**Product**
A hovering autonomous underwater vehicle, guided by cameras, for a university robotics team. It runs set tasks in pools and lakes, and the team tests software on it through a data tether that comes off for free runs.

**Volume and budget**
- One vehicle a year.
- Parts made to drawing: 9,000 USD at most, tooling included.
- The team has a general university workshop. Outside firms cast, mould, cut, machine, print, finish and make circuit boards.

**Size and handling**
- Within 1,300 x 700 x 450 mm, cables plugged in.
- At most 55 kg ready to dive.
- Stands on a pool edge without harm to its tools.
- Batteries are changed at the poolside without opening the electronics' housing.

**Diving**
- Fresh or chlorinated water, 5 to 35 °C, down to 10 m; IP68.
- Moves ahead, sideways and up or down, and turns on the spot.
- Cruises at 0.6 m/s for 1 hour, within 265 W in all.
- A diver can stop thrust and tools from outside. Without power it rises from any working depth.

**Tasks**
- Carry two objects at once, each up to 60 mm across and 0.5 kg in water.
- Launch two projectiles, one at a time.
- Drop one 19 mm steel ball.

**Equipment the team already has**
- Mini-ITX computer, 170 x 170 mm, 60 W.
- Two C-mount cameras, 29 mm square: one looks ahead, one down.
- Doppler velocity log, 114 mm across, 66 mm high, 0.95 kg.
- Four hydrophones, 9.5 mm across.
- Lithium packs, 18.5 V, 10 Ah, 64 x 46 x 165 mm, with chargers.

---

**What the dive asks for**

- Drag: I take the whole 0.50 x 0.37 m front as a flat plate with a coefficient of 1. At 0.6 m/s that gives ½ x 1000 x 0.6² x 0.185 = 33 N.
- Pressure: 10 m is 0.10 MPa. I size the windows for 0.15 MPa.
- Energy: 265 W for an hour exceeds one pack's 18.5 x 10 = 185 Wh, so there are two packs.

**A dry hull around a 170 mm computer**

1. *Round hull, not a box.* A flat 300 x 500 mm panel, 6 mm thick, would see about 120 MPa at 10 m. A 200 mm tube with the same wall sees 0.1 x 100 / 6 = 1.7 MPa.

2. *One line of sections.* Two 200 mm tubes side by side would add 200 mm to the 478 mm over the thrusters: 678 mm before any cable. In line, the vehicle is 1,142 mm long.

3. *Metal in front, clear behind.* The nose, front hull and centre hull are 6061-T6. They hold the threads for sixteen connectors and carry the motor boards' heat to the water. Through 6 mm of acrylic, 50 W over 0.16 m² would cost 50 x 0.006 / (0.19 x 0.16) = 10 K. The computer doesn't fit the 168 mm metal bore, so it sits in an acrylic tube of 188 mm bore, where a leak can be seen. Fans stir the air towards the metal.

4. *Sliding joints.* Each spigot has two 3 mm O-rings in a 164 or 188 mm bore. Two over-centre latches close each of the four joints, and depth pushes them further shut. Dowels set the angle.

5. *Windows.* The panes are 8 mm acrylic with rims turned to 6 mm, so the seal's squeeze doesn't depend on the sheet. Even at 6 mm throughout, stress is 1.24 x 0.15 x (34/6)² = 6 MPa.

**Thrust in every direction, and a way up without power**

6. *Eight fixed thrusters.* They are bought sealed, at 22 N each. Two push ahead: 44 N against 33 N of drag. Two push sideways, 562 mm apart, and also turn the vehicle. Four stand upright and give 88 N. Two upright ones would give 44 N against 22 N of float, but couldn't hold both pitch and roll.

7. *Rigid foam for lift.* Swimming-board foam costs much less, but the softest loses a third of its volume at 10 m. Of 7.5 l that is 25 N, and a float of 32 N would shrink to 7 N, less than two caught objects weigh. So the three boards a side, on bent 5052 wings, are closed-cell PVC foam of 60 kg/m³, which crushes only at several times the pressure of 10 m. They start 28 mm thick and are thinned after a weighing in water. At 24 mm the vehicle displaces 50.2 l, and at 48 kg it floats with 22 N at every depth.

8. *Trim plates.* Steel plates of 2.7 N each in water bolt inside the frame at two stations a side. One a side is fitted, forward.

**Two packs that come off shut**

9. *Separate pods.* One pack drives the thrusters and the other the electronics, so a motor fault leaves the computer running. Each pod is milled from acetal under a 4 mm aluminium lid. Two long M6 screws hold it from outside. A mould for two pods a year would use up the budget.

10. *Current.* Eight thrusters at 4.25 A take 34 A, through a 50 A fuse, 60 A connectors and a 70 A relay.

**A frame that lands before the tools do**

11. *Two 6 mm side plates and five cross members.* The plates are laser-cut 6061-T6 and carry thrusters, pods and floats. The cross members are 10 mm thick, so that M5 threads fit in their ends. A welded frame would need straightening before the hull's screws lined up.

12. *Skids.* They end 4 mm below the gripper fingers. With all 471 N on one skid where it narrows to 20 x 6 mm, and its feet counted as simple supports, that section sees 471 x 124 x 399 / (523 x 400) = 111 MPa, under half of 6061-T6's yield of 240 MPa.

**Air for grippers and launchers, a magnet for the ball**

13. *Grippers.* A 16 mm cylinder at 8 bar is rated at 125 N closing. Each of two jaws gets half, over a 28:80 lever: 22 N. With rubber sleeves at a friction of 0.3, two sides hold 13 N against the 5 N load. Electric grippers would need two more sealed drives, while the launchers need air anyway. The stroke's ends are the stops, and throttle valves set the speed.

14. *Launchers.* Each barrel has its own valve. 8 bar on a 20 mm bore would give 251 N. Over the 44 mm before the seal leaves the bore that is up to 11 J, enough to cost an eye if a shot goes off at the poolside. So the valve box has a regulator for the launchers alone, which follows the water's pressure. First set 1 bar above it, it gives 31 N and up to 1.4 J, which can still hurt an eye. Before release its setting must be found by test, so that a shot in air does no harm and one at 10 m still leaves the barrel.

15. *Dropper.* A solenoid rated at 5 N draws a pin from under the ball, which weighs 0.24 N in water.

**Leads, tubes and the stop**

16. Each hull side has seven M12 connectors in a row and one M20 for its pack. Each kind of M12 plug is keyed at its own angle. Cables follow the side plates, and ties keep the bow leads out of the ducts. A lanyard takes the tether's pull.

17. A magnetic switch on the stern cap drops two relays: one cuts the thrusters, the other the valves and dropper. The air supply then shuts and vents.

**Making one vehicle without tooling**

- Nose, hulls, stern collar, cap: 6061-T6, seal faces turned, the rest milled, anodised. Bulkheads and tube collar: turned 6061-T6, so far left bare.
- Side plates, skids, cross members, box and pod lids: laser-cut plate, holes drilled or tapped in jigs.
- Wings, computer shelf, card retainer: 5052 sheet, laser-cut; only the wings are bent.
- Top box, latch risers, gripper bodies, crossheads, jaws: milled 6061-T6. Bezels and hull spacers: turned 6061-T6. Barrels and rack beams: sawn square bar; the barrels are bored.
- Pods, thruster mounts, dropper: milled acetal. Fingers and window rings: turned acetal.
- Clear tube: cast acrylic, ends turned. Windows: laser-cut acrylic, rims turned. Rack guides: laser-cut acrylic.
- Torpedoes, card guides, camera brackets: PA12, printed from powder, since one set needs no mould.
- Floats: routed rigid foam. Battery cradles and pads: laser-cut foam. Hydrophone pad: laser-cut EPDM. Trim plates: laser-cut mild steel, coated.
- Circuit boards: FR4, from a board maker.
- Bought: thrusters, latches, seals, connectors, cylinders, valves, air bottle, solenoid, sensors, screws.

**Order of assembly and service**

1. Fit connectors and top box to the centre hull.
2. Slide the card and camera rack in from the bow; add the aft bulkhead and computer.
3. Fit the bonded clear tube, stern cap, front hull and nose; latch, and test under vacuum.
4. Bolt on side plates, cross members with their tools, then skids.
5. Add floats, side thrusters and pods from outside; plug in, set the throttles and the launchers' regulator, load, weigh in water, thin the float boards and trim.

The six side thrusters and the pods come off singly; a sideways thruster comes off with its cross member. Reaching the cards means opening both ends of the hull on a bench.

**Check against the brief**

- Size: met; 1,142 of 1,300 mm long, 367 of 450 mm high, and about 620 of 700 mm wide over the battery cables' loops.
- Mass: met by estimate; 44 kg in the budget before trimming, about 48 kg counted with cables and trim, against 55 kg. It must be weighed. At 44 kg it would float with 61 N, and twelve more trim plates, on longer screws, would take back 32 N; the other 61 - 32 - 22 = 7 N must come off the float boards.
- 10 m and IP68: the metal sees most in the pods' 4 mm lids, 0.6 x 0.1 x (94/4)² = 33 MPa, and at most three times that at a hole, against 240 MPa. The pods' acetal floors, 5 mm thick over 94 x 177 mm, see 0.5 x 0.1 x (94/5)² = 18 MPa, about a quarter of acetal's strength. Sealing is to be tested.
- Fresh or chlorinated water: not shown. The tube collar, the crossheads and both bulkheads, which water reaches between their seals, are bare 6061-T6 near stainless steel and must be anodised.
- Rising without power: met by estimate; with empty grippers 22 N at every depth down to 10 m, within about 5° of level; to be tested. Losing power also vents the grippers; if both objects stay caught in them, they weigh 2 x 0.5 x 9.81 = 10 N, and 22 - 10 = 12 N still lifts the vehicle. Water at 35 °C is 0.6% lighter and takes 3 N off that. More float than 22 N would shorten the hour, since holding depth takes thrust.
- Movement in all directions: met by layout.
- 0.6 m/s: 44 N at rest against 33 N; thrusters give less under way, so the maker's curve must show 17 N each at that speed; to be tested.
- One hour, 265 W: 180 W for thrust and 85 W for electronics, by estimate. The thrust pack lasts 185 / 180 = 1.03 h, with almost no margin, and only if drained flat, which harms it; 265 W is the limit itself. So neither is shown: the draw is to be tested, and drag must be cut until some charge is left over.
- Two objects, 60 mm, 0.5 kg: the jaws open to about 77 mm, and the grip is enough on paper. On wide round objects the swung fingers also push outwards, against friction alone, so it is to be tested. No camera sees the fingers, so the vehicle must aim first and then move by its log.
- Launching and dropping: to be tested.
- Outside stop: met by layout.
- Battery change: met; two screws and one plug a pod if charged spare pods are ready, and twelve lid screws more if not. The hull stays shut.
- Standing on a pool edge: met where the edge crosses both skids, which then touch first.
- 5 to 35 °C: the tube's glue line takes the shrinkage; the computer's cooling in warm water is to be tested, and if it falls short, the cooler needs a metal path to the hull.
- Team's equipment and removable tether: met; all is drawn at the brief's sizes, and the computer's corners reach √(85² + 31²) = 90 mm from the axis in a bore of 94 mm radius.
- Cost: not costed, and rigid foam adds to it; the parts made to drawing must be quoted against the 9,000 USD before release. Stock sections, laser-cut plate and the absence of moulds serve it.

design.py (build123d, millimetres) builds the pieces and their assembly, and ends with product, the parts list, where each made piece names the folder of its shop programs. Its other words: bodies: what moves as one, the first standing still; joins: how the copies of a body hold; joints: a tree, each at 0 in the pose drawn; stops: copies that meet at the end of a range; loops: pins that close a linkage; cables: drawn only; order: each copy with the way it comes from, and how far; show: about six seconds of the product at work; yearly: how many are made in a year; spec: the ratings, loads, sizes and flows of such a product; drives: what moves each axis; tools: tool points with their payload; balances: it walks, flies, swims or balances. Part 1 of 4:

FILE: design.py
"""Hovering autonomous underwater vehicle. x to port, y aft, z up; heights of the layout count from the hull's axis."""

import math

from build123d import *


AXIS = 218  # the hull's axis above the skids
PORT, STARBOARD, AFT, FORE, UP, DOWN = (1, 0, 0), (-1, 0, 0), (0, 1, 0), (0, -1, 0), (0, 0, 1), (0, 0, -1)
SIDES = (1, -1)
PITCH = {3: 0.5, 4: 0.7, 5: 0.8, 6: 1.0}
CLEAR = {3: 3.4, 4: 4.5, 5: 5.5, 6: 6.6}
BELOW, ABOVE = (Align.CENTER, Align.CENTER, Align.MAX), (Align.CENTER, Align.CENTER, Align.MIN)


def grid(xs, ys, zs):
    return [(x, y, z) for x in xs for y in ys for z in zs]


def both(half, middle=0):
    return middle + half, middle - half


def rim(size, across, along, inset, z):
    """Evenly spaced places round the edge of a rectangle."""
    w, l = size[0] - 2 * inset, size[1] - 2 * inset
    return [(w * (i / (across - 1) - 0.5), l * (k / (along - 1) - 0.5), z) for i in range(across) for k in range(along) if i in (0, across - 1) or k in (0, along - 1)]


def polar(r, count, first):
    return [(r * math.cos(math.radians(first + 360 * k / count)), r * math.sin(math.radians(first + 360 * k / count))) for k in range(count)]


# Hull: an eight-sided section with finned bevels
HULL, DECK = 180, 116
BEVEL = (HULL + DECK) / 2 / math.sqrt(2)
NOSE_JOINT, MID_FRONT, MID_AFT = -263, -18, 277
FRONT_LENGTH, MID_LENGTH = MID_FRONT - NOSE_JOINT, MID_AFT - MID_FRONT
FIN_SLOTS, FIN_PITCH, FIN_SLOT = 7, 6, 4
FIN_DEPTH = 15
SEAL_BORE, LAND_BORE, ROOM_BORE = 164, 160, 168
SEAL_DEPTH, LAND_END = 17, 27
KEYED_LAND = 157  # the centre hull's fore land, which has the notch for the racks' key

# Bore seals: two 3 mm O-rings on each spigot, stretched 2% and squeezed 20%
SPIGOT, SPIGOT_PLAY, SPIGOT_BORE = 16, 0.15, 148
CORD, GROOVE_WIDTH, GROOVE_DEPTH, GROOVES_AT = 3, 4.15, 2.4, (2.5, 8.5)
LEAD, LEAD_LENGTH = 0.5, 1.5
SEAL_RAMP = (1.1, 3.2)  # a seal bore's mouth is 1 mm wider than its rings

# A dowel clocks each hull joint and a key the racks; a screwdriver in two slots, or two jack screws, start a joint apart
DOWEL, DOWEL_LENGTH, DOWEL_IN, DOWEL_SEAT, DOWEL_SLIP, DOWEL_ROOM = 4, 14, 8, 3.98, 4.2, 7
HULL_DOWEL, RACK_DOWEL = (-50, 85.5), (-44, 76)
KEY_D, KEY_LENGTH, KEY_Z, KEY_NOTCH = 8, 6, 76.8, 8.2  # the notch goes through the land only, and stays 1.1 inside the seal bore
PRY, PRY_X, PRY_DEPTH, JACK_R = (12, 5, 2), 48, 5, 101.5

# Nose
NOSE_LENGTH, NOSE_BAND, NOSE_TIP = 192, 14, 110
FLUTE_R, FLUTE_AFT, FLUTE_TIP = 60, 100, 58  # the hollow bevels, and their floors from the axis
NOSE_ROOM = [(SPIGOT_BORE / 2, -66), (53, -174)]  # the cone inside

# Windows
APERTURE, WINDOW_D, WINDOW_T = 58, 80, 6
WINDOW_SHEET, WINDOW_BOSS = 8, APERTURE - 0.5
BEZEL_D, BEZEL_H, BEZEL_EDGE, BEZEL_SEAT, BEZEL_CBORE = 108, 15, 3, 11.5, 6
BEZEL_SCREWS = polar(47, 8, 22.5)
RING_D, RING_FLANGE, RING_H, RING_MOUTH = 74, 2, 8, 66
PANE_RING, PANE_CORD, PANE_GROOVE, PANE_GROOVE_DEPTH = 66, 2.5, 3.4, 1.9
DOWN_WINDOW = -137

# Clear hull
TUBE_D, TUBE_BORE, TUBE_LENGTH = 200, 188, 284
TUBE_END, SOCKET = 198, 12  # the tube's turned ends, and their lap in the collars
BOND, PILOT, PILOT_PLAY = 1.5, 2, 0.4  # an elastic glue line takes the 0.15 mm that the tube shrinks in 30 K; a short land centres it
COLLAR_D, COLLAR_FLAT = 212, 104
STERN_AF, STERN_SIDES, STERN_COLLAR, CAP_T = 216, 12, 36, 14
CAP_WALL, CAP_BORE = 6, 176
TUBE_FRONT = MID_AFT + SEAL_DEPTH
STERN_JOINT = TUBE_FRONT + TUBE_LENGTH - SOCKET + STERN_COLLAR
GAUGE_THREAD, GAUGE_PITCH = 13.16, 1.337  # G1/4 pressure ports
GAUGE_PORTS = grid((-40, 0, 40), [CAP_T], [-45])
CAP_PORTS = grid(both(40), [CAP_T], [35])  # vacuum plug and stop switch

# Draw latches: screw holes from the joint
LATCH_HOLES, KEEPER_HOLE, KEEPER_SPAN, LATCH_SHEET = (11, 21), 8.5, 6, 1.5
RISER = (24, 38, COLLAR_FLAT - HULL / 2)
RISER_Y = 21
M3_BLIND = 5.3  # thread depth that leaves the hull tight

# Top box
BOX, BOX_Y, BOX_LID = (132, 170, 48), 93, 4
BOX_WALL, BOX_FLOOR, BOX_CORNER, POCKET_R = 12, 5, 2, 8
BOX_SCREWS = rim(BOX, 7, 7, 4.5, BOX[2])
BOX_SEAL = (BOX[0] - 18.4, BOX[1] - 18.4, 10.8)  # centre line of the lid's O-ring
FOOT_SEAL = (92, 124, 12)  # O-ring between box and deck
FACE_CORD, FACE_GROOVE, FACE_GROOVE_DEPTH = 2, 2.6, 1.5
BOX_BOLTS = grid(both(36), both(50), [BOX_FLOOR])
BOX_LEAD, BOX_LEAD_D = 40, 20  # way for the attitude sensor's cable
COMPASS_Y, COMPASS_SCREWS = -15, 26

# Wet-mate connectors, M12 x 1, in a row on each side
PLUG_THREAD, PLUG_PITCH, PLUG_Z, PLUG_REACH, PLUG_STUB = 12, 1, -12, 44, 12
PLUG_Y = [60 + 25 * k for k in range(7)]
# Each kind has its second key at an angle of its own, so that no plug enters another kind's socket
CODES = {kind: 40 + 25 * k for k, kind in enumerate(("thruster", "valve", "tether", "hydrophone", "dropper", "log"))}
PLUG_KINDS = ["thruster", "thruster", "valve", "thruster", "tether", "thruster", "thruster",  # port, from the bow; the fourth is a blanked spare
              "thruster", "thruster", "thruster", "hydrophone", "dropper", "log", "thruster"]

# The packs' wet-mate connectors, M20 x 1.5: one on each side of the hull, and one in each pod's lid
POWER_THREAD, POWER_PITCH, POWER_Y, POWER_Z, POWER_REACH, POWER_STUB = 20, 1.5, 236, 14, 56, 16

# Racks
WEB, BEAM, TIE, RAIL_X, RAIL_Z = 5, 10, 48, 34, -44
BEAM_FRONT, BEAM_AFT = MID_FRONT + SEAL_DEPTH, MID_AFT - SPIGOT
BEAM_LENGTH, BEAM_MID = BEAM_AFT - BEAM_FRONT, (BEAM_AFT + BEAM_FRONT) / 2
FORE_RACK, AFT_RACK = BEAM_MID - BEAM_LENGTH - WEB, BEAM_MID + BEAM_LENGTH + WEB
BEAM_HOLES, BEAM_THREAD = (14, 42, 108), 12
RAIL_TOP, TIE_TOP = RAIL_Z + BEAM / 2, -TIE + BEAM / 2
TIES, RAILS = [(x, z) for z in (-TIE, TIE) for x in both(TIE)], [(x, RAIL_Z) for x in both(RAIL_X)]
WEB_WINDOWS = [(0, 6, 72), (57, 0, 28), (-57, 0, 28), (0, 59, 24)]  # x, z, diameter
GUIDE_T, GUIDE_PLAY = 6, 1
FORE_GUIDE, AFT_GUIDE = FORE_RACK - BEAM_LENGTH / 2, AFT_RACK + BEAM_LENGTH / 2
FAN, FAN_T, FAN_SCREWS, FAN_HOLE, FORE_FAN, AFT_FAN = 50, 10, 20, 46, 36, 60  # 50 mm fan: holes on 40
STERN_PLUG, STERN_PLUG_HOLE = (56, 50), 12.5  # where the stern cap's leads plug into the aft guide
RELAY_AT, FUSE_AT, RELAY_TAB = (50, 26), (56, -20), 2
ARM_SCREWS, ARM_FOOT = [(x, -46) for x in both(20)], 6
FORE_GUIDE_WINDOWS = [(0, -8, 30), (-48, 5, 34)]
AFT_GUIDE_WINDOWS = [(0, -66, 36), (70, 0, 28), (-70, 0, 28)]
DRIVE_SCREWS = [(x, z) for x in both(38.3) for z in both(30.86)]  # SFF-8201 2.5 inch drive
SHELF, SHELF_Y, SHELF_T = (168, 220), 408, 2
SHELF_SCREWS = [(x, AFT_RACK + y - SHELF_Y) for x in both(RAIL_X) for y in (-BEAM_HOLES[1], *BEAM_HOLES[1:])]
ITX, ITX_Y, STANDOFF = 170, 392, 8
STANDOFF_AF, STANDOFF_STUD, STANDOFF_THREAD = 5.5, 6, 4.5  # M3 hexagon standoff
ITX_HOLES = [(ITX / 2 - x, y - ITX / 2) for x, y in ((6.35, 10.16), (163.83, 33.02), (6.35, 165.1), (163.83, 165.1))]  # mini-ITX, from the corner of slot and ports
COOLER, COOLER_FAN = (84, 84, 40), (80, 15)
CAMERA, CAMERA_LENGTH, CAMERA_HOLES, BRACKET_T = 29, 45, (20, 36), 5
BOW_LENS, DOWN_LENS = (36, 40), (30, 32)
BOW_CAMERA, DOWN_CAMERA = NOSE_JOINT - NOSE_LENGTH + 3 + BOW_LENS[1], -44

# Boards
PCB, PCB_HOLE, PCB_CORNER = 1.6, 3.2, 2
BACKPLANE, DRIVER, CARD = (110, 232), (104, 80), (78, 83)
BACKPLANE_HOLES = [(x, y) for x in both(TIE) for far in BEAM_HOLES[1:] for y in both(far)]
DRIVER_OFFSET = (BEAM_HOLES[2] + BEAM_HOLES[1]) / 2
DRIVER_HOLES = [(x, y) for x in both(RAIL_X) for y in both(BEAM_HOLES[2] - DRIVER_OFFSET)]
MOTOR_TERMINALS, SUPPLY_TERMINAL, SIGNAL_TERMINAL = [(x, y) for x in both(45) for y in both(13)], (0, 32), (0, -33)
TERMINALS = {  # the backplane's plugs, in two rows at each end
    "computer": (-30, 88), "battery": (-14, 88), "attitude": (12, 88), "valves": (30, 88), "dropper": (-36, 104), "log": (-24, 104), "stern": (24, 104),
    "hydrophones": (-26, -104), "relay": (30, -88), "fan": (-8, -104), "aft bridges": (6, -104), "fore bridges": (18, -104)}
CARD_Y = [20 * (k - 3.5) for k in range(8)]
BUS_PITCH = 2.54
SOCKET_Y = [y - PCB / 2 - BUS_PITCH for y in CARD_Y]
CARD_TOP, HUB_PLUG = TIE + BEAM / 2, (-26, 26)
COMB, COMB_LENGTH, COMB_FOOT, RETAINER_T = 7, 156, 3, 2

# Thrusters
HEAVE_Y, HEAVE_TOP = (-252, 600), 77
SURGE_Y, SURGE_Z = 92.5, -60
SWAY_Y, SWAY_X, PLUG_WAY = (-50, 512), -80, 22  # the stern duct and its ring lie beside the lower latch's lever
GLAND_NUT = (12, 9, 7)
CAN_D, CAN_BORE, CAP_H, DUCT_D, DUCT_BORE, DUCT_TOP, DUCT_END, PROP_D = 44, 36, 12, 96, 79, -114, -150, 76
PAD, PAD_Z, PAD_ACROSS, PAD_ALONG, PAD_THREAD = 27, -55, 12.5, 15.5, 11
MOUNT, MOUNT_WINDOW = (46, 38, 44), 16
MOUNT_HOLES, MOUNT_CBORE = grid(both(PAD_ALONG), both(PAD_ACROSS), [MOUNT[2]]), (8, 4.5)
FOOT_T, FOOT_TIP, FOOT_SCREWS = 10, (6, 38), 31  # the mount's ears, whose screws go in from outside beside the motor

# Frame
FRAME_X, PLATE_T = 114, 6
FRAME_OUT = FRAME_X + PLATE_T
THRUSTER_X = FRAME_OUT + MOUNT[2] + PAD
SPACER_D, SPACER_Y, SPACER_Z, SPACER_THREAD = 18, (5, 70, 257), -41, 11.5
BAR_TOP, BAR_T, BAR_W, BAR_SCREWS, BAR_THREAD = -126, 10, 40, 11, 12  # the lower latches' levers open above the bars or between them
BAR_UNDER = BAR_TOP - BAR_T
LAUNCHER_BAR, GRIPPER_BAR, TOOL_PLATE, TOOL_ARMS = -215, 185, 358, 68
BAR_Y = (LAUNCHER_BAR, SWAY_Y[0], GRIPPER_BAR, *both(TOOL_ARMS, TOOL_PLATE), SWAY_Y[1])
KEEL, SILL, SOLE = BAR_UNDER - 7, BAR_TOP + 13, 20 - AXIS
TOP_RAIL, LINTEL = 24, 5  # the upper and lower edge of the rail under the floats
SIDE_OUTLINE = [  # y, z
    (-275, 50), (-275, 40), (-292, 30), (-292, 14), (-275, 4), (-275, -60), (-240, KEEL), (-185, KEEL), (-165, -AXIS), (-112, -AXIS), (-100, -125), (-80, -125), (-72, KEEL), (-28, KEEL), (0, -84),
    (115, -84), (160, KEEL), (365, KEEL), (385, -AXIS), (440, -AXIS), (458, KEEL), (538, KEEL),
    (600, -35), (672, -15), (672, 55), (300, 55), (262, -28), (160, -28), (153, -20), (142, -20), (135, -28), (46, -28), (46, TOP_RAIL), (-212, TOP_RAIL), (-228, 50)]
SIDE_WINDOWS = [  # lightening holes and cable ways
    [(-255, -15), (-255, -70), (-212, -15)], [(-172, LINTEL), (-192, -42), (-105, -42), (-105, LINTEL)], [(-85, -18), (-85, -92), (-28, -92), (-14, -62), (-14, -18)],
    [(176, -60), (176, SILL), (262, SILL), (262, -60)], [(282, -30), (282, SILL), (305, SILL), (305, 2)], [(322, 2), (372, -48), (422, 2)],
    [(450, 2), (410, -42), (560, -42), (570, -30), (570, 2)], [(388, KEEL), (400, SOLE), (425, SOLE), (436, KEEL)]]
HAND_SLOT, HAND_SLOTS = (120, 50, 20), [(y, -87) for y in (-160, 475)]
SLING_EYE, SLING_EYES = 20, [(-195, 4), (654, 22)]

# Ties round the top rails and the launcher bar keep the bow thrusters' and the hydrophones' leads out of the ducts
RAIL_TIE_Y, BAR_TIE_X, TIED_RUN = -142, 90, 14
BOW_LEAD, BOW_LEAD_Z = 5, 19.5
EAR_LEAD, EAR_LEAD_Y, EAR_LEAD_Z = 2, -11, 10  # the first of four side by side: its place on the bar and on the rail

# A skid joins the feet of each side plate, outside the swing of the grippers' fingers
SKID_BOLTS, SKID_BELLY = [(y, (SOLE - AXIS) / 2) for y in (-152, -124, 399, 427)], SOLE + 10
SKID_OUTLINE = [(-190, SOLE), (-165, -AXIS), (440, -AXIS), (465, SOLE), (300, SOLE), (220, SKID_BELLY), (60, SKID_BELLY), (0, SOLE)]

# Trim weights inside the side plates, at two stations
WEIGHT, WEIGHT_CORNER, WEIGHT_SCREWS = (90, 56, 8), 6, 25
TRIM = [(-138, -157, 90, 1), (358, -85, 0, 0)]

# Battery pods
POD, POD_Y, POD_Z, POD_LID = (122, 205, 92), 402, -20, 4
POD_WALL, POD_FLOOR, POD_CORNER, INSERT, INSERT_HOLE = 14, 5, 5, (5, 4, 8), 10
POD_X = FRAME_OUT + POD[0] / 2
POD_SCREWS = rim(POD, 3, 5, 5, POD[2])
POD_SEAL = (POD[0] - 20.6, POD[1] - 20.6, 11.7)
POD_BOLTS, POD_WASHER = grid([POD[0] / 2], both((POD[1] - POD_WALL) / 2), [53]), (12, 6.4, 1.6)  # from outside, through the end walls
POD_PLUG, SOCKET_NUT, POWER_NUT = (31, 30), 3.5, 5
POD_VALVE = (0, 75)
BATTERY, CRADLE_T, CRADLE_Y, END_PAD = (64, 165, 46), 10, 55, (56, 40, 6)
PACK_X, PACK_Z = -8, 35  # the pack lies low and inboard, clear of the socket and its leads

# Floats: three foam boards a side on a tipped wing. Each: inner edge, outer edge, front, back, front radius, back radius
DIHEDRAL, WING_AT, FOAM_T, FOAM_EDGE, TIE_HOLE = 20, (140, 0, 41), 24, 4, 8  # the boards start 28 thick and are thinned after a weighing in water
FLOATS = [(-25, 118, -215, 100, 120, 8), (-6, 126, -222, 280, 115, 30), (0, 120, -222, 55, 105, 8)]
LASHING, LASHING_Y, LASHING_PITCH, LASHING_TURNS = 3, -120, 50, 6  # the cord along the boards' inner edge
STACK_TIES, TIE_SPAN = (-72, 32), (32, 98)
LONG_TIE, CROSS_TIE, TIE_LINE = (70, 195), 209, 48
TIE_HOLES = [(s, y) for s in TIE_SPAN for y in STACK_TIES]
FLOAT_HOLES = [[*TIE_HOLES, (TIE_LINE, LONG_TIE[0])], [*TIE_HOLES, *((TIE_LINE, y) for y in (*LONG_TIE, CROSS_TIE))], TIE_HOLES]
WING_T, WING_BEND, WING_LENGTH, WING_REACH, WING_FOOT = 4, 4, 130, 110, -8
WING_Y, WING_SCREWS, WING_SCREW_Z = sum(STACK_TIES) / 2, 45, 4

# Launchers
BARREL, BARREL_LENGTH, BARREL_R, BARREL_X, BREECH_Y = 30, 190, 3, 62, -175
CALIBRE, BARREL_DEPTH, BARREL_SCREWS, BARREL_THREAD = 20, 130, (-30, -50), 7.5
AIR_PORT, AIR_PITCH, AIR_PASSAGE, AIR_THREAD = 9.728, 0.907, 8.8, 8  # G1/8
BLEED, BLEED_Y = 1, -64  # lets the water out behind a torpedo as it is loaded, and keeps that room at the pool's pressure
TORPEDO_D, TORPEDO_LENGTH, TORPEDO_RING = 19.4, 136, 56
MUZZLE, MUZZLE_DEPTH, NOTCH, NOTCH_DEPTH = 22, 27, 18, 26  # two fingers draw a torpedo by its body; its ring passes clear of the notch

# Grippers
GRIPPER_X, GRIPPER_Y, STROKE, JAW_PIVOT, JAW_REACH, JAW_T, JAW_W = 72, 165, 15, 28, 80, 5, 12
JAW_SCREW, PIN_SCREW = (8, 16, 6, 11, 13, 5.5), (4, 16, 3, 4, 7, 3)  # shoulder, thread and head: across and long
BUSH_D, BUSH_LENGTH, BUSH_FLANGE, BUSH_FLANGE_T = 10, 5.5, 15, 1  # two in each jaw's hub bear the fingers' tilt of 1.4 N m at 4 MPa
JAW_SEATS, JAW_PLAY, HUB_D = (-15, -12), 0.15, 18
HUB_GAP = JAW_PLAY + BUSH_FLANGE_T
HUB_LENGTH = JAW_SCREW[1] - 2 * HUB_GAP
JAW_UNDER = (JAW_SEATS[0] - HUB_GAP - JAW_T, JAW_SEATS[1] - HUB_GAP - HUB_LENGTH)  # the upper jaw's hub points down, the lower one's up
JAW_SWING = math.degrees(math.atan2(STROKE / 2, JAW_PIVOT))
ROD_Z = (sum(JAW_UNDER) + JAW_T) / 2
GRIPPER_W, GRIPPER_FRONT, GRIPPER_WALL, GRIPPER_H, CHANNEL_W = 76, -12, (43, 54), 33, 28
GRIPPER_BOLTS = grid(both(JAW_PIVOT), both(10, GRIPPER_BAR - GRIPPER_Y), [0])
NOSE_THREAD, NOSE_PITCH, NOSE_NUT, ROD_D, ROD_TIP = 16, 1.5, 5, 6, 13.5  # ISO 6432 cylinder, 16 bore
CYLINDER_Y = GRIPPER_WALL[1] + NOSE_NUT
CROSSHEAD, CROSSHEAD_FRONT, FORK, FORK_ROOT, PIN_D = (14, 31, 20), -7, 11.6, 10, PIN_SCREW[0]
FINGER_AT, FINGER_PITCH, FINGER_D, FINGER_THREAD = (-1, -JAW_REACH), 14, 10, 12.5
FINGER_HOLES = [tuple(Vector(FINGER_AT) + Vector(0, -k * FINGER_PITCH).rotate(Axis.Z, JAW_SWING))[:2] for k in (-1, 0, 1)]  # fore and aft when shut
FINGER_TIP = 4 - AXIS  # all fingers end level, just above the skids
LONG_FINGER, FINGER_LENGTH = (BAR_UNDER + z - FINGER_TIP for z in JAW_UNDER)
GRIP_SLEEVE = (12, FINGER_D - 0.4, 44)  # rubber tube, stretched on

# Marker dropper, sensors and air supply under the frame
MARKER_D, MARKER_Z, PLUNGER_D, PLUNGER_STROKE = 19, -18.5, 6, 14
PLUNGER_Z = MARKER_Z - (MARKER_D + PLUNGER_D) / 2
DROPPER, DROPPER_SCREWS, DROPPER_THREAD = (32, 46, 42), 15, 11.5
EARS, EAR_D, EAR_PAD, EAR_SCREWS = [(x, y) for x in both(9) for y in both(9)], 9.5, (58, 38, 10), 22
LOG_Y, LOG_D, LOG_H, LOG_SCREWS = 300, 114, 66, 24
LOG_SPACER = (10, 5.3, 5)  # the log hangs below the swing of the latch's lever above it
BOTTLE_Y, BOTTLE_D, SADDLE_X, SADDLE_SCREWS, SADDLE_T = 388, 50, 54, 34, 1.5
SADDLE_W, LINER_T, LINER_SQUEEZE = 14, 2.5, 0.5
VALVE_Y, VALVE_BOX, VALVE_SCREWS = 436, (76, 36, 50), 28


# Features that many pieces share

def at(point, way=UP, x=None):
    return Plane(origin=point, z_dir=way, x_dir=x).location


def outline(points, corner=0, plane=Plane.XY):
    with BuildSketch(plane) as sketch:
        with BuildLine():
            Polyline(*points, close=True)
        make_face()
        if corner:
            fillet(sketch.vertices(), corner)
    return sketch.sketch


def turn(points, axis=Axis.Y, mode=Mode.ADD):
    """Revolves a half section of (radius, place along the axis)."""
    revolve(outline(points, plane=Plane.XY if axis == Axis.Y else Plane.XZ), axis, mode=mode)


def boss(points, way, d, height):
    with Locations(*[at(p, way) for p in points]):
        Cylinder(d / 2, height, align=ABOVE)


def block(xs, ys, zs, mode=Mode.ADD):
    with Locations((min(xs), min(ys), min(zs))):
        Box(*(abs(b - a) for a, b in (xs, ys, zs)), align=Align.MIN, mode=mode)


def drill(points, way, d, depth):
    """Holes into a face that looks along way."""
    with Locations(*[at(p, way) for p in points]):
        Cylinder(d / 2, depth, align=BELOW, mode=Mode.SUBTRACT)


def core_depth(m, depth):
    return round(depth + 1.5 * PITCH[m] + 0.1, 1)


def tap(points, way, m, depth):
    """Blind threads, with the tap drill running on beyond them."""
    drill(points, way, m, depth)
    drill(points, way, m - PITCH[m], core_depth(m, depth))


def lift(points, z):
    return [(p[0], p[1], z) for p in points]


def face_groove(plane, seal):
    w, l, r = seal
    with BuildSketch(plane) as track:
        RectangleRounded(w + FACE_GROOVE, l + FACE_GROOVE, r + FACE_GROOVE / 2)
        RectangleRounded(w - FACE_GROOVE, l - FACE_GROOVE, r - FACE_GROOVE / 2, mode=Mode.SUBTRACT)
    extrude(track.sketch, -FACE_GROOVE_DEPTH, mode=Mode.SUBTRACT)


def spigot(bore, root, tip):
    """The outline of a spigot from its root to its tip, without the grooves."""
    r, way = (bore - SPIGOT_PLAY) / 2, math.copysign(1, tip - root)
    return [(r, root), (r, tip - way), (r - LEAD, tip)]


def groove_places(root, tip):
    """The middles of a spigot's two O-ring grooves."""
    return [tip - math.copysign(g + GROOVE_WIDTH / 2, tip - root) for g in GROOVES_AT]


def seal_grooves(bore, root, tip):
    for y in groove_places(root, tip):
        a, b = both(GROOVE_WIDTH / 2, y)
        turn([(bore / 2 - GROOVE_DEPTH, a), (bore / 2, a), (bore / 2, b), (bore / 2 - GROOVE_DEPTH, b)], mode=Mode.SUBTRACT)


def mouth(bore, y, way, lead=LEAD, length=LEAD_LENGTH):
    """The lead-in of a bore."""
    return [(bore / 2 + lead, y), (bore / 2, y + way * length)]


def dowel_at(y, place=HULL_DOWEL):
    return [(place[0], y, place[1])]


def pry_slots(ends):
    for s in SIDES:
        with BuildSketch(Plane.XY.offset(s * HULL / 2)) as slots, Locations(*[(s * PRY_X, y) for y in ends]):
            RectangleRounded(*PRY)
        extrude(slots.sketch, -s * PRY_DEPTH, mode=Mode.SUBTRACT)


def latch_holes(joint, way, z):
    return [(0, joint + way * u, z) for u in LATCH_HOLES]


def keeper_holes(joint, way, z):
    return grid(both(KEEPER_SPAN), [joint + way * KEEPER_HOLE], [z])


def window_seat(plane, wall):
    with Locations(plane):
        Cylinder(APERTURE / 2, wall, align=BELOW, mode=Mode.SUBTRACT)
    with BuildSketch(plane) as track:
        Circle((PANE_RING + PANE_CORD + PANE_GROOVE) / 2)
        Circle((PANE_RING + PANE_CORD - PANE_GROOVE) / 2, mode=Mode.SUBTRACT)
    extrude(track.sketch, -PANE_GROOVE_DEPTH, mode=Mode.SUBTRACT)
    tap([plane.from_local_coords(p) for p in BEZEL_SCREWS], plane.z_dir, 3, M3_BLIND)


# Hull

def flute_floor(y):
    """How far the floor of the nose's hollow bevel lies from the axis."""
    return FLUTE_AFT + (FLUTE_TIP - FLUTE_AFT) * max(-y - NOSE_BAND, 0) / (NOSE_LENGTH - NOSE_BAND)


NOSE_FACE = Plane((0, -NOSE_LENGTH, 0), x_dir=PORT, z_dir=FORE)
NOSE_BORE = [*mouth(SPIGOT_BORE, SPIGOT, -1), *NOSE_ROOM]


def make_nose():
    stations = [(0, HULL), (-NOSE_BAND, HULL), (-NOSE_LENGTH, NOSE_TIP)]
    with BuildPart() as nose:
        for y, width in stations:
            with BuildSketch(Plane.XZ.offset(-y)):
                Rectangle(width, width)
        loft(ruled=True)
        for corner in range(4):
            for y, _ in stations:
                with BuildSketch(Plane.XZ.offset(-y)), PolarLocations(flute_floor(y) + FLUTE_R, 1, 45 + 90 * corner):
                    Circle(FLUTE_R)
            loft(ruled=True, mode=Mode.SUBTRACT)
        turn([(0, 0), *spigot(SEAL_BORE, 0, SPIGOT), (0, SPIGOT)])
        seal_grooves(SEAL_BORE, 0, SPIGOT)
        turn([(0, SPIGOT), *NOSE_BORE, (0, NOSE_BORE[-1][1])], mode=Mode.SUBTRACT)
        window_seat(NOSE_FACE, NOSE_LENGTH / 2)
        drill(dowel_at(0), AFT, DOWEL_SLIP, DOWEL_ROOM)
        for s in SIDES:
            tap(keeper_holes(0, -1, s * HULL / 2), (0, 0, s), 3, M3_BLIND)
    return nose.part


def hull_bore(end, way, land=LAND_BORE):
    """A hull section's bore from one end inward: seal bore, shoulder, land, and the step out to the room."""
    return [*mouth(SEAL_BORE, end, way, *SEAL_RAMP), *((d / 2, end + way * y) for d, y in ((SEAL_BORE, SEAL_DEPTH), (land, SEAL_DEPTH), (land, LAND_END), (ROOM_BORE, LAND_END)))]


def hull_shell(length, fore_land=LAND_BORE):
    with BuildSketch(Plane.XZ) as section:
        Rectangle(HULL, HULL)
        chamfer(section.vertices(), (HULL - DECK) / 2)
        with PolarLocations(BEVEL, 4, 45), GridLocations(0, FIN_PITCH, 1, FIN_SLOTS):
            Rectangle(2 * FIN_DEPTH, FIN_SLOT, mode=Mode.SUBTRACT)
    extrude(section.sketch, -length)
    turn([(0, 0), *hull_bore(0, 1, fore_land), *hull_bore(length, -1)[::-1], (0, length)], mode=Mode.SUBTRACT)


KEEL_FACE = Plane((0, DOWN_WINDOW - NOSE_JOINT, -HULL / 2), x_dir=PORT, z_dir=DOWN)


def front_hull_latches(s):
    return latch_holes(0, 1, s * HULL / 2) + latch_holes(FRONT_LENGTH, -1, s * HULL / 2)


def make_front_hull():
    with BuildPart() as hull:
        hull_shell(FRONT_LENGTH)
        window_seat(KEEL_FACE, HULL / 4)
        pry_slots((0, FRONT_LENGTH))
        drill(dowel_at(0), FORE, DOWEL_SEAT, DOWEL_IN)
        drill(dowel_at(FRONT_LENGTH), AFT, DOWEL_SLIP, DOWEL_ROOM)
        for s in SIDES:
            tap(front_hull_latches(s), (0, 0, s), 3, M3_BLIND)
    return hull.part


DECK_BOLTS = [(x, y + BOX_Y - MID_FRONT, HULL / 2) for x, y, _ in BOX_BOLTS]
DECK_LEAD, DECK_THREAD = [(0, BOX_Y + BOX_LEAD - MID_FRONT, HULL / 2)], 8.2


def centre_hull_latches(s):
    return keeper_holes(0, 1, s * HULL / 2) + latch_holes(MID_LENGTH, -1, s * HULL / 2)


def plug_holes(s):
    return grid([s * HULL / 2], [y - MID_FRONT for y in PLUG_Y], [PLUG_Z])


def power_hole(s):
    return [(s * HULL / 2, POWER_Y - MID_FRONT, POWER_Z)]


def spacer_holes(s):
    return grid([s * HULL / 2], [y - MID_FRONT for y in SPACER_Y], [SPACER_Z])


KEY_AT = [(0, SEAL_DEPTH, KEY_Z)]
AFT_DOWELS = dowel_at(MID_LENGTH) + dowel_at(MID_LENGTH, RACK_DOWEL)


def make_centre_hull():
    with BuildPart() as hull:
        hull_shell(MID_LENGTH, KEYED_LAND)
        drill(KEY_AT, FORE, KEY_NOTCH, LAND_END - SEAL_DEPTH)
        pry_slots([MID_LENGTH])
        drill(dowel_at(0), FORE, DOWEL_SEAT, DOWEL_IN)
        drill(AFT_DOWELS, AFT, DOWEL_SEAT, DOWEL_IN)
        tap(DECK_BOLTS, UP, 4, DECK_THREAD)
        drill(DECK_LEAD, UP, BOX_LEAD_D, HULL / 4)
        for s in SIDES:
            tap(centre_hull_latches(s), (0, 0, s), 3, M3_BLIND)
            drill(plug_holes(s), (s, 0, 0), PLUG_THREAD, HULL / 4)
            drill(power_hole(s), (s, 0, 0), POWER_THREAD, HULL / 4)
            tap(spacer_holes(s), (s, 0, 0), 6, SPACER_THREAD)
    return hull.part


def web_holes(y, way):
    for x, z, d in WEB_WINDOWS:
        drill([(x, y, z)], way, d, WEB)
    drill([(x, y, z) for x, z in TIES + RAILS], way, CLEAR[4], WEB)


FORE_CUP = [*mouth(SPIGOT_BORE, -SPIGOT, 1), (SPIGOT_BORE / 2, SEAL_DEPTH - WEB)]
AFT_CUP = [*mouth(CAP_BORE, SPIGOT, -1), (CAP_BORE / 2, 2 * WEB), (SPIGOT_BORE / 2, 2 * WEB), (SPIGOT_BORE / 2, WEB - SPIGOT)]
CAP_CUP = [*mouth(CAP_BORE, -SPIGOT, 1), (CAP_BORE / 2, CAP_T - CAP_WALL)]
KEY_END = SEAL_DEPTH + KEY_LENGTH


def make_fore_bulkhead():
    """A double spigot that couples the two metal hulls and carries the racks."""
    with BuildPart() as bulkhead:
        turn([(0, SEAL_DEPTH), *spigot(SEAL_BORE, 0, SEAL_DEPTH)[:0:-1], *spigot(SEAL_BORE, 0, -SPIGOT)[1:], *FORE_CUP, (0, FORE_CUP[-1][1])])
        seal_grooves(SEAL_BORE, 0, SEAL_DEPTH)
        seal_grooves(SEAL_BORE, 0, -SPIGOT)
        web_holes(SEAL_DEPTH, AFT)
        boss(KEY_AT, AFT, KEY_D, KEY_LENGTH)
        chamfer(bulkhead.faces().sort_by(Axis.Y)[-1].edges(), LEAD)
    return bulkhead.part


def make_aft_bulkhead():
    """Steps up from the centre hull's bore to the tube collar's"""
    with BuildPart() as bulkhead:
        turn([(0, -SPIGOT), *spigot(SEAL_BORE, 0, -SPIGOT)[::-1], *spigot(TUBE_BORE, 0, SPIGOT), *AFT_CUP, (0, AFT_CUP[-1][1])])
        seal_grooves(SEAL_BORE, 0, -SPIGOT)
        seal_grooves(TUBE_BORE, 0, SPIGOT)
        web_holes(-SPIGOT, FORE)
        drill(dowel_at(0, RACK_DOWEL), FORE, DOWEL_SLIP, DOWEL_ROOM)
    return bulkhead.part


def collar_bore(length):
    """From the latched face at y = 0: the seal bore, then the land and the socket for the tube."""
    floor, land, socket = length - SOCKET, (TUBE_END + PILOT_PLAY) / 2, TUBE_END / 2 + BOND
    return [*mouth(TUBE_BORE, 0, 1, *SEAL_RAMP), (TUBE_BORE / 2, floor), (land, floor), (land, floor + PILOT), (socket, floor + PILOT + 1), (socket, length)]


COLLAR_LENGTH = SEAL_DEPTH + SOCKET
COLLAR_RIM = [(COLLAR_D / 2 - 1, 0), (COLLAR_D / 2, 1), (COLLAR_D / 2, COLLAR_LENGTH - 2), (COLLAR_D / 2 - 2, COLLAR_LENGTH)]


def make_tube_collar():
    with BuildPart() as collar:
        turn([*COLLAR_RIM, *collar_bore(COLLAR_LENGTH)[::-1]])
        drill(dowel_at(0), FORE, DOWEL_SLIP, DOWEL_ROOM)
        for s in SIDES:
            block(both(COLLAR_D), both(COLLAR_D), (s * COLLAR_FLAT, s * COLLAR_D), Mode.SUBTRACT)
            tap(keeper_holes(0, 1, s * COLLAR_FLAT), (0, 0, s), 3, M3_BLIND)
    return collar.part


def tube_end(end, way):
    """Cast tube strays too far for a glue line, so its ends are turned."""
    return [(TUBE_END / 2, end), (TUBE_END / 2, end + way * (SOCKET + 0.5)), (TUBE_D / 2, end + way * (SOCKET + 1.5))]


def make_clear_tube():
    with BuildPart() as tube:
        turn([(TUBE_BORE / 2, 0), *tube_end(0, 1), *tube_end(TUBE_LENGTH, -1)[::-1], (TUBE_BORE / 2, TUBE_LENGTH)])
    return tube.part


STERN_OUTLINE = polar(STERN_AF / 2 / math.cos(math.pi / STERN_SIDES), STERN_SIDES, 180 / STERN_SIDES)
STERN_DOWEL, JACKS = polar(JACK_R, 1, 135)[0], [(x, CAP_T, z) for x, z in polar(JACK_R, 2, 45)]
COLLAR_DOWEL = [(-STERN_DOWEL[0], 0, STERN_DOWEL[1])]  # the collar faces the cap


def make_stern_collar():
    with BuildPart() as collar:
        extrude(outline(STERN_OUTLINE, plane=Plane.XZ), -STERN_COLLAR)
        turn([(0, 0), *collar_bore(STERN_COLLAR), (0, STERN_COLLAR)], mode=Mode.SUBTRACT)
        drill(COLLAR_DOWEL, FORE, DOWEL_SEAT, DOWEL_IN)
        for s in SIDES:
            tap(latch_holes(0, 1, s * STERN_AF / 2), (0, 0, s), 3, M3_BLIND)
    return collar.part


def make_stern_cap():
    with BuildPart() as cap:
        extrude(outline(STERN_OUTLINE, plane=Plane.XZ), -CAP_T)
        turn([(0, 0), *spigot(TUBE_BORE, 0, -SPIGOT), (0, -SPIGOT)])
        seal_grooves(TUBE_BORE, 0, -SPIGOT)
        turn([(0, -SPIGOT), *CAP_CUP, (0, CAP_CUP[-1][1])], mode=Mode.SUBTRACT)
        drill(GAUGE_PORTS, AFT, GAUGE_THREAD, CAP_WALL)
        drill(CAP_PORTS, AFT, PLUG_THREAD, CAP_WALL)
        drill(JACKS, AFT, 5, CAP_T)
        drill(dowel_at(0, STERN_DOWEL), FORE, DOWEL_SLIP, DOWEL_ROOM)
        for s in SIDES:
            tap(keeper_holes(0, 1, s * STERN_AF / 2), (0, 0, s), 3, M3_BLIND)
    return cap.part


BEZEL_RIM = [(BEZEL_D / 2 - BEZEL_EDGE, BEZEL_H), (BEZEL_D / 2, BEZEL_H - BEZEL_EDGE), (BEZEL_D / 2, 0)]
BEZEL_BORE = [(WINDOW_D / 2 + 0.9, 0), (WINDOW_D / 2 + 0.4, 0.5), (WINDOW_D / 2 + 0.4, WINDOW_T + RING_FLANGE), (RING_D / 2 + 0.1, WINDOW_T + RING_FLANGE), (RING_D / 2 + 0.1, BEZEL_H)]
RING_RIM = [(RING_D / 2 - 0.5, RING_H), (RING_D / 2, RING_H - 0.5), (RING_D / 2, RING_FLANGE), (WINDOW_D / 2, RING_FLANGE), (WINDOW_D / 2, 0)]
RING_BORE = [(RING_MOUTH / 2, RING_H), (APERTURE / 2, RING_FLANGE), (APERTURE / 2, 0)]


def make_bezel():
    with BuildPart() as bezel:
        turn(BEZEL_RIM + BEZEL_BORE, Axis.Z)
        drill(lift(BEZEL_SCREWS, BEZEL_H), UP, CLEAR[3], BEZEL_H)
        drill(lift(BEZEL_SCREWS, BEZEL_H), UP, BEZEL_CBORE, BEZEL_H - BEZEL_SEAT)
    return bezel.part


def make_window_ring():
    with BuildPart() as ring:
        turn(RING_RIM + RING_BORE[::-1], Axis.Z)
    return ring.part


def make_window():
    """Cast sheet strays too far for the seal's squeeze, so the clamped rim is turned to its thickness."""
    with BuildPart() as window:
        Cylinder(WINDOW_D / 2, WINDOW_T, align=ABOVE)
        Cylinder(WINDOW_BOSS / 2, WINDOW_SHEET, align=ABOVE)
    return window.part


RISER_HOLES = latch_holes(-RISER_Y, 1, RISER[2])


def make_latch_riser():
    """Lifts a latch to the height of the tube collar"""
    with BuildPart() as riser:
        with BuildSketch():
            RectangleRounded(*RISER[:2], 3)
        extrude(amount=RISER[2])
        drill(RISER_HOLES, UP, CLEAR[3], RISER[2])
    return riser.part


def tub(size, corner, wall, floor, seal):
    """An open box with an O-ring groove in its rim."""
    w, l, h = size
    with BuildSketch() as plan:
        RectangleRounded(w, l, corner)
    extrude(plan.sketch, h)
    with BuildSketch(Plane.XY.offset(floor)) as room:
        RectangleRounded(w - 2 * wall, l - 2 * wall, POCKET_R + 0.5)
    extrude(room.sketch, h, mode=Mode.SUBTRACT)
    face_groove(Plane.XY.offset(h), seal)


COMPASS_HOLES = grid(both(COMPASS_SCREWS), [COMPASS_Y], [BOX_FLOOR])
LID_THREAD, LID_SINK = 7, 6.72


def make_top_box():
    with BuildPart() as box:
        tub(BOX, BOX_CORNER, BOX_WALL, BOX_FLOOR, BOX_SEAL)
        face_groove(Plane.XY.reverse(), FOOT_SEAL)
        tap(BOX_SCREWS, UP, 3, LID_THREAD)
        drill(BOX_BOLTS, UP, CLEAR[4], BOX_FLOOR)
        drill([(0, BOX_LEAD, BOX_FLOOR)], UP, BOX_LEAD_D, BOX_FLOOR)
        drill(COMPASS_HOLES, UP, 3, BOX_FLOOR)
    return box.part


def make_box_lid():
    with BuildPart() as lid:
        with BuildSketch():
            RectangleRounded(*BOX[:2], BOX_CORNER)
        extrude(amount=BOX_LID)
        with Locations(*lift(BOX_SCREWS, BOX_LID)):
            CounterSinkHole(CLEAR[3] / 2, LID_SINK / 2, counter_sink_angle=90)
    return lid.part


# Racks

BEAM_CROSS = grid([0], [y for far in BEAM_HOLES for y in both(far)], [BEAM / 2])


def make_rack_beam():
    with BuildPart() as beam:
        Box(BEAM, BEAM_LENGTH, BEAM)
        drill(BEAM_CROSS, UP, 3, BEAM)
        for s in SIDES:
            tap([(0, s * BEAM_LENGTH / 2, 0)], (0, s, 0), 4, BEAM_THREAD)
    return beam.part


def fan_screws(z):
    return [(x, y) for x in both(FAN_SCREWS) for y in both(FAN_SCREWS, z)]


def rack_guide(bore, windows, fan, tapped, plain):
    with BuildPart() as guide:
        with BuildSketch():
            Circle(bore / 2 - GUIDE_PLAY)
            for x, y, d in [*windows, (0, fan, FAN_HOLE)]:
                with Locations((x, y)):
                    Circle(d / 2, mode=Mode.SUBTRACT)
        extrude(amount=GUIDE_T)
        drill(lift(RAILS, GUIDE_T), UP, CLEAR[4], GUIDE_T)
        drill(lift(fan_screws(fan) + tapped, GUIDE_T), UP, 3, GUIDE_T)
        if plain:
            drill(lift(plain, GUIDE_T), UP, CLEAR[3], GUIDE_T)
    return guide.part


def make_fore_guide():
    return rack_guide(SPIGOT_BORE, FORE_GUIDE_WINDOWS, FORE_FAN, [RELAY_AT, FUSE_AT, *ARM_SCREWS], [])


def make_aft_guide():
    return rack_guide(TUBE_BORE, [*AFT_GUIDE_WINDOWS, (*STERN_PLUG, STERN_PLUG_HOLE)], AFT_FAN, [], DRIVE_SCREWS)


STANDOFFS = [(x, y + ITX_Y - SHELF_Y) for x, y in ITX_HOLES]


def make_computer_shelf():
    """The board's standoffs are screwed into its side strips."""
    with BuildPart() as shelf:
        with BuildSketch():
            RectangleRounded(*SHELF, 3)
            with GridLocations(0, 66, 1, 3):
                RectangleRounded(46, 50, 6, mode=Mode.SUBTRACT)
            with GridLocations(116, 0, 2, 1):
                RectangleRounded(26, 170, 6, mode=Mode.SUBTRACT)
        extrude(amount=SHELF_T)
        drill(lift(SHELF_SCREWS, SHELF_T), UP, CLEAR[3], SHELF_T)
        drill(lift(STANDOFFS, SHELF_T), UP, 3, SHELF_T)
    return shelf.part


COMB_H = CARD_TOP - TIE_TOP - PCB


def make_card_guide():
    """A slotted wall with a foot; the origin lies on the line of its screws."""
    outer, inner = -BEAM / 2, -BEAM / 2 - COMB
    with BuildPart() as guide:
        block((inner, outer), both(COMB_LENGTH / 2), (0, COMB_H))
        block((outer, BEAM / 2), both(COMB_LENGTH / 2), (0, COMB_FOOT))
        for y in CARD_Y:
            block((inner, CARD[0] / 2 + 0.3 - TIE), both(PCB / 2 + 0.2, y), (COMB_H - CARD[1], COMB_H), Mode.SUBTRACT)
        with BuildSketch(Plane.YZ), Locations((0, COMB_H / 2 + 4)), GridLocations(CARD_Y[1] - CARD_Y[0], 0, len(CARD_Y) - 1, 1):
            SlotOverall(66, 12, rotation=90)
        extrude(amount=inner, mode=Mode.SUBTRACT)
        drill(grid([0], both(BEAM_HOLES[1]), [COMB_FOOT]), UP, CLEAR[3], COMB_FOOT)
    return guide.part


RETAINER_HOLES = [(x, y) for x in both(TIE) for y in both(BEAM_HOLES[1])]


def make_card_retainer():
    with BuildPart() as retainer:
        with BuildSketch():
            RectangleRounded(2 * TIE + BEAM, COMB_LENGTH, 3)
            with GridLocations(48, 0, 2, 1):
                RectangleRounded(30, COMB_LENGTH - 30, 5, mode=Mode.SUBTRACT)
        extrude(amount=RETAINER_T)
        drill(lift(RETAINER_HOLES, RETAINER_T), UP, CLEAR[3], RETAINER_T)
    return retainer.part


def make_bow_camera_arm():
    """The origin lies on the hull's axis, at the fore guide's face."""
    lens, seat, foot = BOW_CAMERA - FORE_GUIDE + GUIDE_T, -CAMERA / 2, ARM_SCREWS[0][1]
    back = lens + CAMERA_LENGTH
    with BuildPart() as arm:
        side = [(0, foot - 10), (0, foot + 14), (back + 25, seat - 8), (back, seat), (lens, seat), (lens, seat - BRACKET_T), (back - 3, seat - BRACKET_T), (back + 10, seat - 18)]
        extrude(outline(side, plane=Plane.YZ), 13, both=True)
        block(both(26), (0, -ARM_FOOT), both(10, foot))
        drill([(x, -ARM_FOOT, z) for x, z in ARM_SCREWS], FORE, CLEAR[3], ARM_FOOT)
        drill([(0, lens + y, seat) for y in CAMERA_HOLES], UP, CLEAR[3], BRACKET_T)
    return arm.part


CRADLE_SCREWS = grid(both(RAIL_X), both(BEAM_HOLES[0]), [BRACKET_T])


def make_down_camera_bracket():
    back = CAMERA / 2 + BRACKET_T
    with BuildPart() as bracket:
        with BuildSketch():
            RectangleRounded(2 * RAIL_X + BEAM, 2 * back + 5, 3)
            Rectangle(CAMERA + 3, CAMERA, mode=Mode.SUBTRACT)
            with Locations((0, -1.5)):
                Rectangle(CAMERA + 3, CAMERA, mode=Mode.SUBTRACT)
        extrude(amount=BRACKET_T)
        block(both(20), (CAMERA / 2, back), (0, DOWN_CAMERA + CAMERA_LENGTH - RAIL_TOP))
        drill(CRADLE_SCREWS, UP, CLEAR[3], BRACKET_T)
        drill([(0, back, DOWN_CAMERA + z - RAIL_TOP) for z in CAMERA_HOLES], AFT, CLEAR[3], BRACKET_T)
    return bracket.part


def bare_board(size, holes=()):
    with BuildPart() as board:
        with BuildSketch():
            RectangleRounded(*size, PCB_CORNER)
        extrude(amount=PCB)
        if holes:
            drill(lift(holes, PCB), UP, PCB_HOLE, PCB)
    return board.part


def make_backplane():
    return bare_board(BACKPLANE, BACKPLANE_HOLES)


def make_thruster_board():
    return bare_board(DRIVER, DRIVER_HOLES)


def make_card():
    """All eight daughter cards have one outline."""
    return bare_board(CARD)


# Frame

THRUSTER_BOLTS = [(y, HEAVE_TOP + PAD_Z) for middle in HEAVE_Y for y in both(FOOT_SCREWS, middle)] + [(SURGE_Y - PAD_Z, z) for z in both(FOOT_SCREWS, SURGE_Z)]
HULL_BOLTS = [(y, SPACER_Z) for y in SPACER_Y]
BAR_BOLTS = [(y, BAR_TOP - BAR_T / 2) for middle in BAR_Y for y in both(BAR_SCREWS, middle)]
POD_MOUNTS = [(POD_Y + y, POD_Z + z) for _, y, z in POD_BOLTS]
TETHER_EYE = (180, -36)
WING_BOLTS = [(y, WING_SCREW_Z) for y in both(WING_SCREWS, WING_Y)]
TRIM_BOLTS = [(y + a, z + b) for y, z, angle, _ in TRIM for a, b in polar(WEIGHT_SCREWS, 2, angle)]

def make_side_plate():
    """Drawn flat: its x is the vehicle's y, its y the height."""
    with BuildPart() as plate:
        extrude(outline(SIDE_OUTLINE, 6), PLATE_T, dir=UP)
        for window in SIDE_WINDOWS:
            extrude(outline(window, 5), PLATE_T, dir=UP, mode=Mode.SUBTRACT)
        with BuildSketch(), Locations(*HAND_SLOTS):
            RectangleRounded(*HAND_SLOT)
        extrude(amount=PLATE_T, mode=Mode.SUBTRACT)
        for holes, d in ((SLING_EYES, SLING_EYE), (HULL_BOLTS + TRIM_BOLTS, CLEAR[6]), (BAR_BOLTS + [TETHER_EYE], CLEAR[5]), (THRUSTER_BOLTS + WING_BOLTS, 5), (POD_MOUNTS + SKID_BOLTS, 6)):
            drill(lift(holes, PLATE_T), UP, d, PLATE_T)
    return plate.part


def make_skid():
    """Drawn flat, like the side plate, from which it stands off on four spacers"""
    with BuildPart() as skid:
        extrude(outline(SKID_OUTLINE, 4), PLATE_T, dir=UP)
        drill(lift(SKID_BOLTS, PLATE_T), UP, CLEAR[6], PLATE_T)
    return skid.part


WEIGHT_HOLES = [(x, 0) for x in both(WEIGHT_SCREWS)]


def make_trim_weight():
    """Each weighs 2.7 N in water"""
    with BuildPart() as weight:
        with BuildSketch():
            RectangleRounded(*WEIGHT[:2], WEIGHT_CORNER)
        extrude(amount=WEIGHT[2])
        drill(lift(WEIGHT_HOLES, WEIGHT[2]), UP, CLEAR[6], WEIGHT[2])
    return weight.part


SPACER_LENGTH = FRAME_X - HULL / 2
SKID_X = FRAME_OUT + SPACER_LENGTH


def make_hull_spacer():
    with BuildPart() as spacer:
        Cylinder(SPACER_D / 2, SPACER_LENGTH, align=ABOVE)
        chamfer(spacer.edges().filter_by(GeomType.CIRCLE).sort_by(Axis.Z)[-1], 0.5)
        Hole(CLEAR[6] / 2)
    return spacer.part


def bar_ends(s, arms=(0,)):
    return grid([s * FRAME_X], [y for arm in arms for y in both(BAR_SCREWS, arm)], [BAR_T / 2])


def cross_member(plan, holes, arms=(0,)):
    """A plate between the frame's sides, tapped in its ends."""
    with BuildPart() as member:
        extrude(plan, BAR_T, dir=UP)
        for places, d in holes:
            drill(lift(places, BAR_T), UP, d, BAR_T)
        for s in SIDES:
            tap(bar_ends(s, arms), (s, 0, 0), 5, BAR_THREAD)
    return member.part


def plain_bar():
    with BuildSketch() as plan:
        Rectangle(2 * FRAME_X, BAR_W)
    return plan.sketch


BARREL_BOLTS = [(x, BREECH_Y + y - LAUNCHER_BAR) for x in both(BARREL_X) for y in BARREL_SCREWS]
EAR_BOLTS, EAR_WINDOW = [(x, 0) for x in both(EAR_SCREWS)], (24, 24, 5)
SWAY_BOLTS = [(SWAY_X - PAD_Z + x, y) for x, y, _ in MOUNT_HOLES]
GRIPPER_MOUNTS = [(middle + x, y + GRIPPER_Y - GRIPPER_BAR) for middle in both(GRIPPER_X) for x, y, _ in GRIPPER_BOLTS]
DROPPER_BOLTS = [(0, y) for y in both(DROPPER_SCREWS)]
LOG_BOLTS = [(x, y - TOOL_PLATE) for x in both(LOG_SCREWS) for y in both(LOG_SCREWS, LOG_Y)]
SADDLE_BOLTS = [(x, y - TOOL_PLATE) for x in both(SADDLE_X) for y in both(SADDLE_SCREWS, BOTTLE_Y)]
VALVE_BOLTS = [(x, VALVE_Y - TOOL_PLATE) for x in both(VALVE_SCREWS)]


def make_launcher_bar():
    """The hydrophones' leads pass its window with their plug on."""
    with BuildSketch() as plan:
        Rectangle(2 * FRAME_X, BAR_W)
        RectangleRounded(*EAR_WINDOW, mode=Mode.SUBTRACT)
    return cross_member(plan.sketch, [(BARREL_BOLTS, CLEAR[4]), (EAR_BOLTS, 4)])


def make_gripper_bar():
    return cross_member(plain_bar(), [(GRIPPER_MOUNTS + DROPPER_BOLTS, CLEAR[4])])


def make_sway_bar():
    """It goes round the duct of the thruster that hangs under it, whose plug passes the round hole."""
    with BuildSketch() as plan:
        Rectangle(2 * FRAME_X, BAR_W)
        with Locations((SWAY_X - (DUCT_TOP + DUCT_END) / 2, 0)):
            RectangleRounded(68, 108, 14)
            RectangleRounded(46, 86, 5, mode=Mode.SUBTRACT)
    return cross_member(plan.sketch, [(SWAY_BOLTS, CLEAR[4]), ([(SWAY_X + CAP_H / 2, 0)], PLUG_WAY)])


def make_tool_plate():
    with BuildSketch() as plan:
        with GridLocations(0, 2 * TOOL_ARMS, 1, 2):
            Rectangle(2 * FRAME_X, BAR_W)
        Rectangle(2 * SADDLE_X + 20, 2 * TOOL_ARMS)
        with Locations((0, 14)):
            RectangleRounded(2 * SADDLE_X - 22, 72, 8, mode=Mode.SUBTRACT)
    return cross_member(plan.sketch, [(LOG_BOLTS, CLEAR[5]), (VALVE_BOLTS, CLEAR[4]), (SADDLE_BOLTS, 4)], both(TOOL_ARMS))


FOOT_OUTLINE = [(s * x, s * y) for s in SIDES for x, y in ((MOUNT[0] / 2, MOUNT[1] / 2), FOOT_TIP, (-FOOT_TIP[0], FOOT_TIP[1]), (-MOUNT[0] / 2, MOUNT[1] / 2))]
FOOT_HOLES = grid([0], both(FOOT_SCREWS), [MOUNT[2] - FOOT_T])


def make_thruster_mount():
    """It is screwed to its thruster on the bench, and comes off the frame with it."""
    with BuildPart() as mount:
        Box(*MOUNT, align=ABOVE)
        extrude(outline(FOOT_OUTLINE, plane=Plane.XY.offset(MOUNT[2])), FOOT_T, dir=DOWN)
        drill(FOOT_HOLES, DOWN, CLEAR[5], FOOT_T)
        drill(MOUNT_HOLES, UP, CLEAR[4], MOUNT[2])
        drill(MOUNT_HOLES, UP, *MOUNT_CBORE)
        drill([(MOUNT[0] / 2, 0, MOUNT[2] / 2)], PORT, MOUNT_WINDOW, MOUNT[0])
    return mount.part


# Battery pods

def make_pod():
    with BuildPart() as pod:
        tub(POD, POD_CORNER, POD_WALL, POD_FLOOR, POD_SEAL)
        drill(POD_SCREWS, UP, INSERT[0], INSERT_HOLE)
        drill(POD_BOLTS, PORT, CLEAR[6], POD[0])
    return pod.part


def make_pod_lid():
    """Turned over, it fits the other side."""
    with BuildPart() as lid:
        with BuildSketch():
            RectangleRounded(*POD[:2], POD_CORNER)
        extrude(amount=POD_LID)
        drill(lift(POD_SCREWS, POD_LID), UP, CLEAR[4], POD_LID)
        drill(lift([POD_PLUG], POD_LID), UP, POWER_THREAD + 0.5, POD_LID)
        drill(lift([POD_VALVE], POD_LID), UP, PLUG_THREAD, POD_LID)
    return lid.part


CRADLE_H = POD[2] - POD_FLOOR + 1
CRADLE_Z = POD_FLOOR + CRADLE_H / 2


def make_battery_cradle():
    """A foam frame, cut 1 mm tight on the pack and under the lid"""
    with BuildPart() as cradle:
        with BuildSketch():
            RectangleRounded(POD[0] - 2 * POD_WALL, CRADLE_H, 1)
            with Locations((PACK_X, PACK_Z - CRADLE_Z)):
                RectangleRounded(BATTERY[0] - 1, BATTERY[2] - 1, 3, mode=Mode.SUBTRACT)
        extrude(amount=CRADLE_T)
    return cradle.part


def make_battery_pad():
    """Stuck on the pack's end, it fills the room to the pod's wall"""
    with BuildPart() as pad:
        with BuildSketch():
            RectangleRounded(*END_PAD[:2], 4)
        extrude(amount=END_PAD[2])
    return pad.part


# Floats

def float_board(layer):
    """A board of rigid foam; turned over, it fits the other side."""
    inner, outer, front, back, nose, heel = FLOATS[layer]
    with BuildPart() as board:
        with BuildSketch() as plan:
            with Locations((inner, front)):
                Rectangle(outer - inner, back - front, align=Align.MIN)
            for x, y, r in ((outer, front, nose), (outer, back, heel), (inner, front, 6), (inner, back, 6)):
                fillet(plan.vertices().sort_by_distance((x, y, 0))[0], r)
        extrude(amount=FOAM_T)
        fillet(board.edges().filter_by(Plane.XY), FOAM_EDGE)
        drill(lift(FLOAT_HOLES[layer], FOAM_T), UP, TIE_HOLE, FOAM_T)
    return board.part


def make_lower_float():
    return float_board(0)


def make_middle_float():
    return float_board(1)


def make_upper_float():
    return float_board(2)


TIP = math.radians(DIHEDRAL)
WING_HEEL = (FRAME_OUT - WING_AT[0]) / math.cos(TIP)  # where the wing's top would meet the side plate
WING_LEG = WING_AT[2] + WING_HEEL * math.sin(TIP) - WING_FOOT
WING_WINDOW, WING_TIE_HOLE = (46, 70, 8), 9
WING_TIES = [(s, y - WING_Y, 0) for s, y in TIE_HOLES]


def make_float_wing():
    """Its top is z = 0; the flange hangs down to the side plate"""
    down, across = Vector(-math.sin(TIP), -math.cos(TIP)), Vector(math.cos(TIP), -math.sin(TIP))
    heel = Vector(WING_HEEL, 0)
    inside = heel + Vector(WING_T * math.tan(math.radians(90 - DIHEDRAL) / 2), -WING_T)
    with BuildPart() as wing:
        with BuildSketch(Plane.XZ) as section:
            with BuildLine():
                Polyline(heel, heel + down * WING_LEG, heel + down * WING_LEG + across * WING_T, inside, (WING_REACH, -WING_T), (WING_REACH, 0), close=True)
            make_face()
            fillet(section.vertices().sort_by_distance(inside)[0], WING_BEND)
            fillet(section.vertices().sort_by_distance(heel)[0], WING_BEND + WING_T)
        extrude(amount=WING_LENGTH / 2, both=True)
        with BuildSketch(), Locations((sum(TIE_SPAN) / 2, 0)):
            RectangleRounded(*WING_WINDOW)
        extrude(amount=-WING_T, mode=Mode.SUBTRACT)
        drill(WING_TIES, UP, WING_TIE_HOLE, WING_T)
        line = heel + down * (WING_LEG + WING_FOOT - WING_SCREW_Z)
        drill([(line.X, y, line.Y) for y in both(WING_SCREWS)], (-across.X, 0, -across.Y), CLEAR[5], WING_T)
    return wing.part


# Tools

BARREL_TAPS, BLEED_AT = grid([0], BARREL_SCREWS, [BARREL / 2]), [(0, BLEED_Y, -BARREL / 2)]
BARREL_BORE = [(d / 2, y - BARREL_LENGTH) for d, y in ((MUZZLE, 0), (MUZZLE, MUZZLE_DEPTH), (CALIBRE, MUZZLE_DEPTH + 3), (CALIBRE, BARREL_DEPTH))]
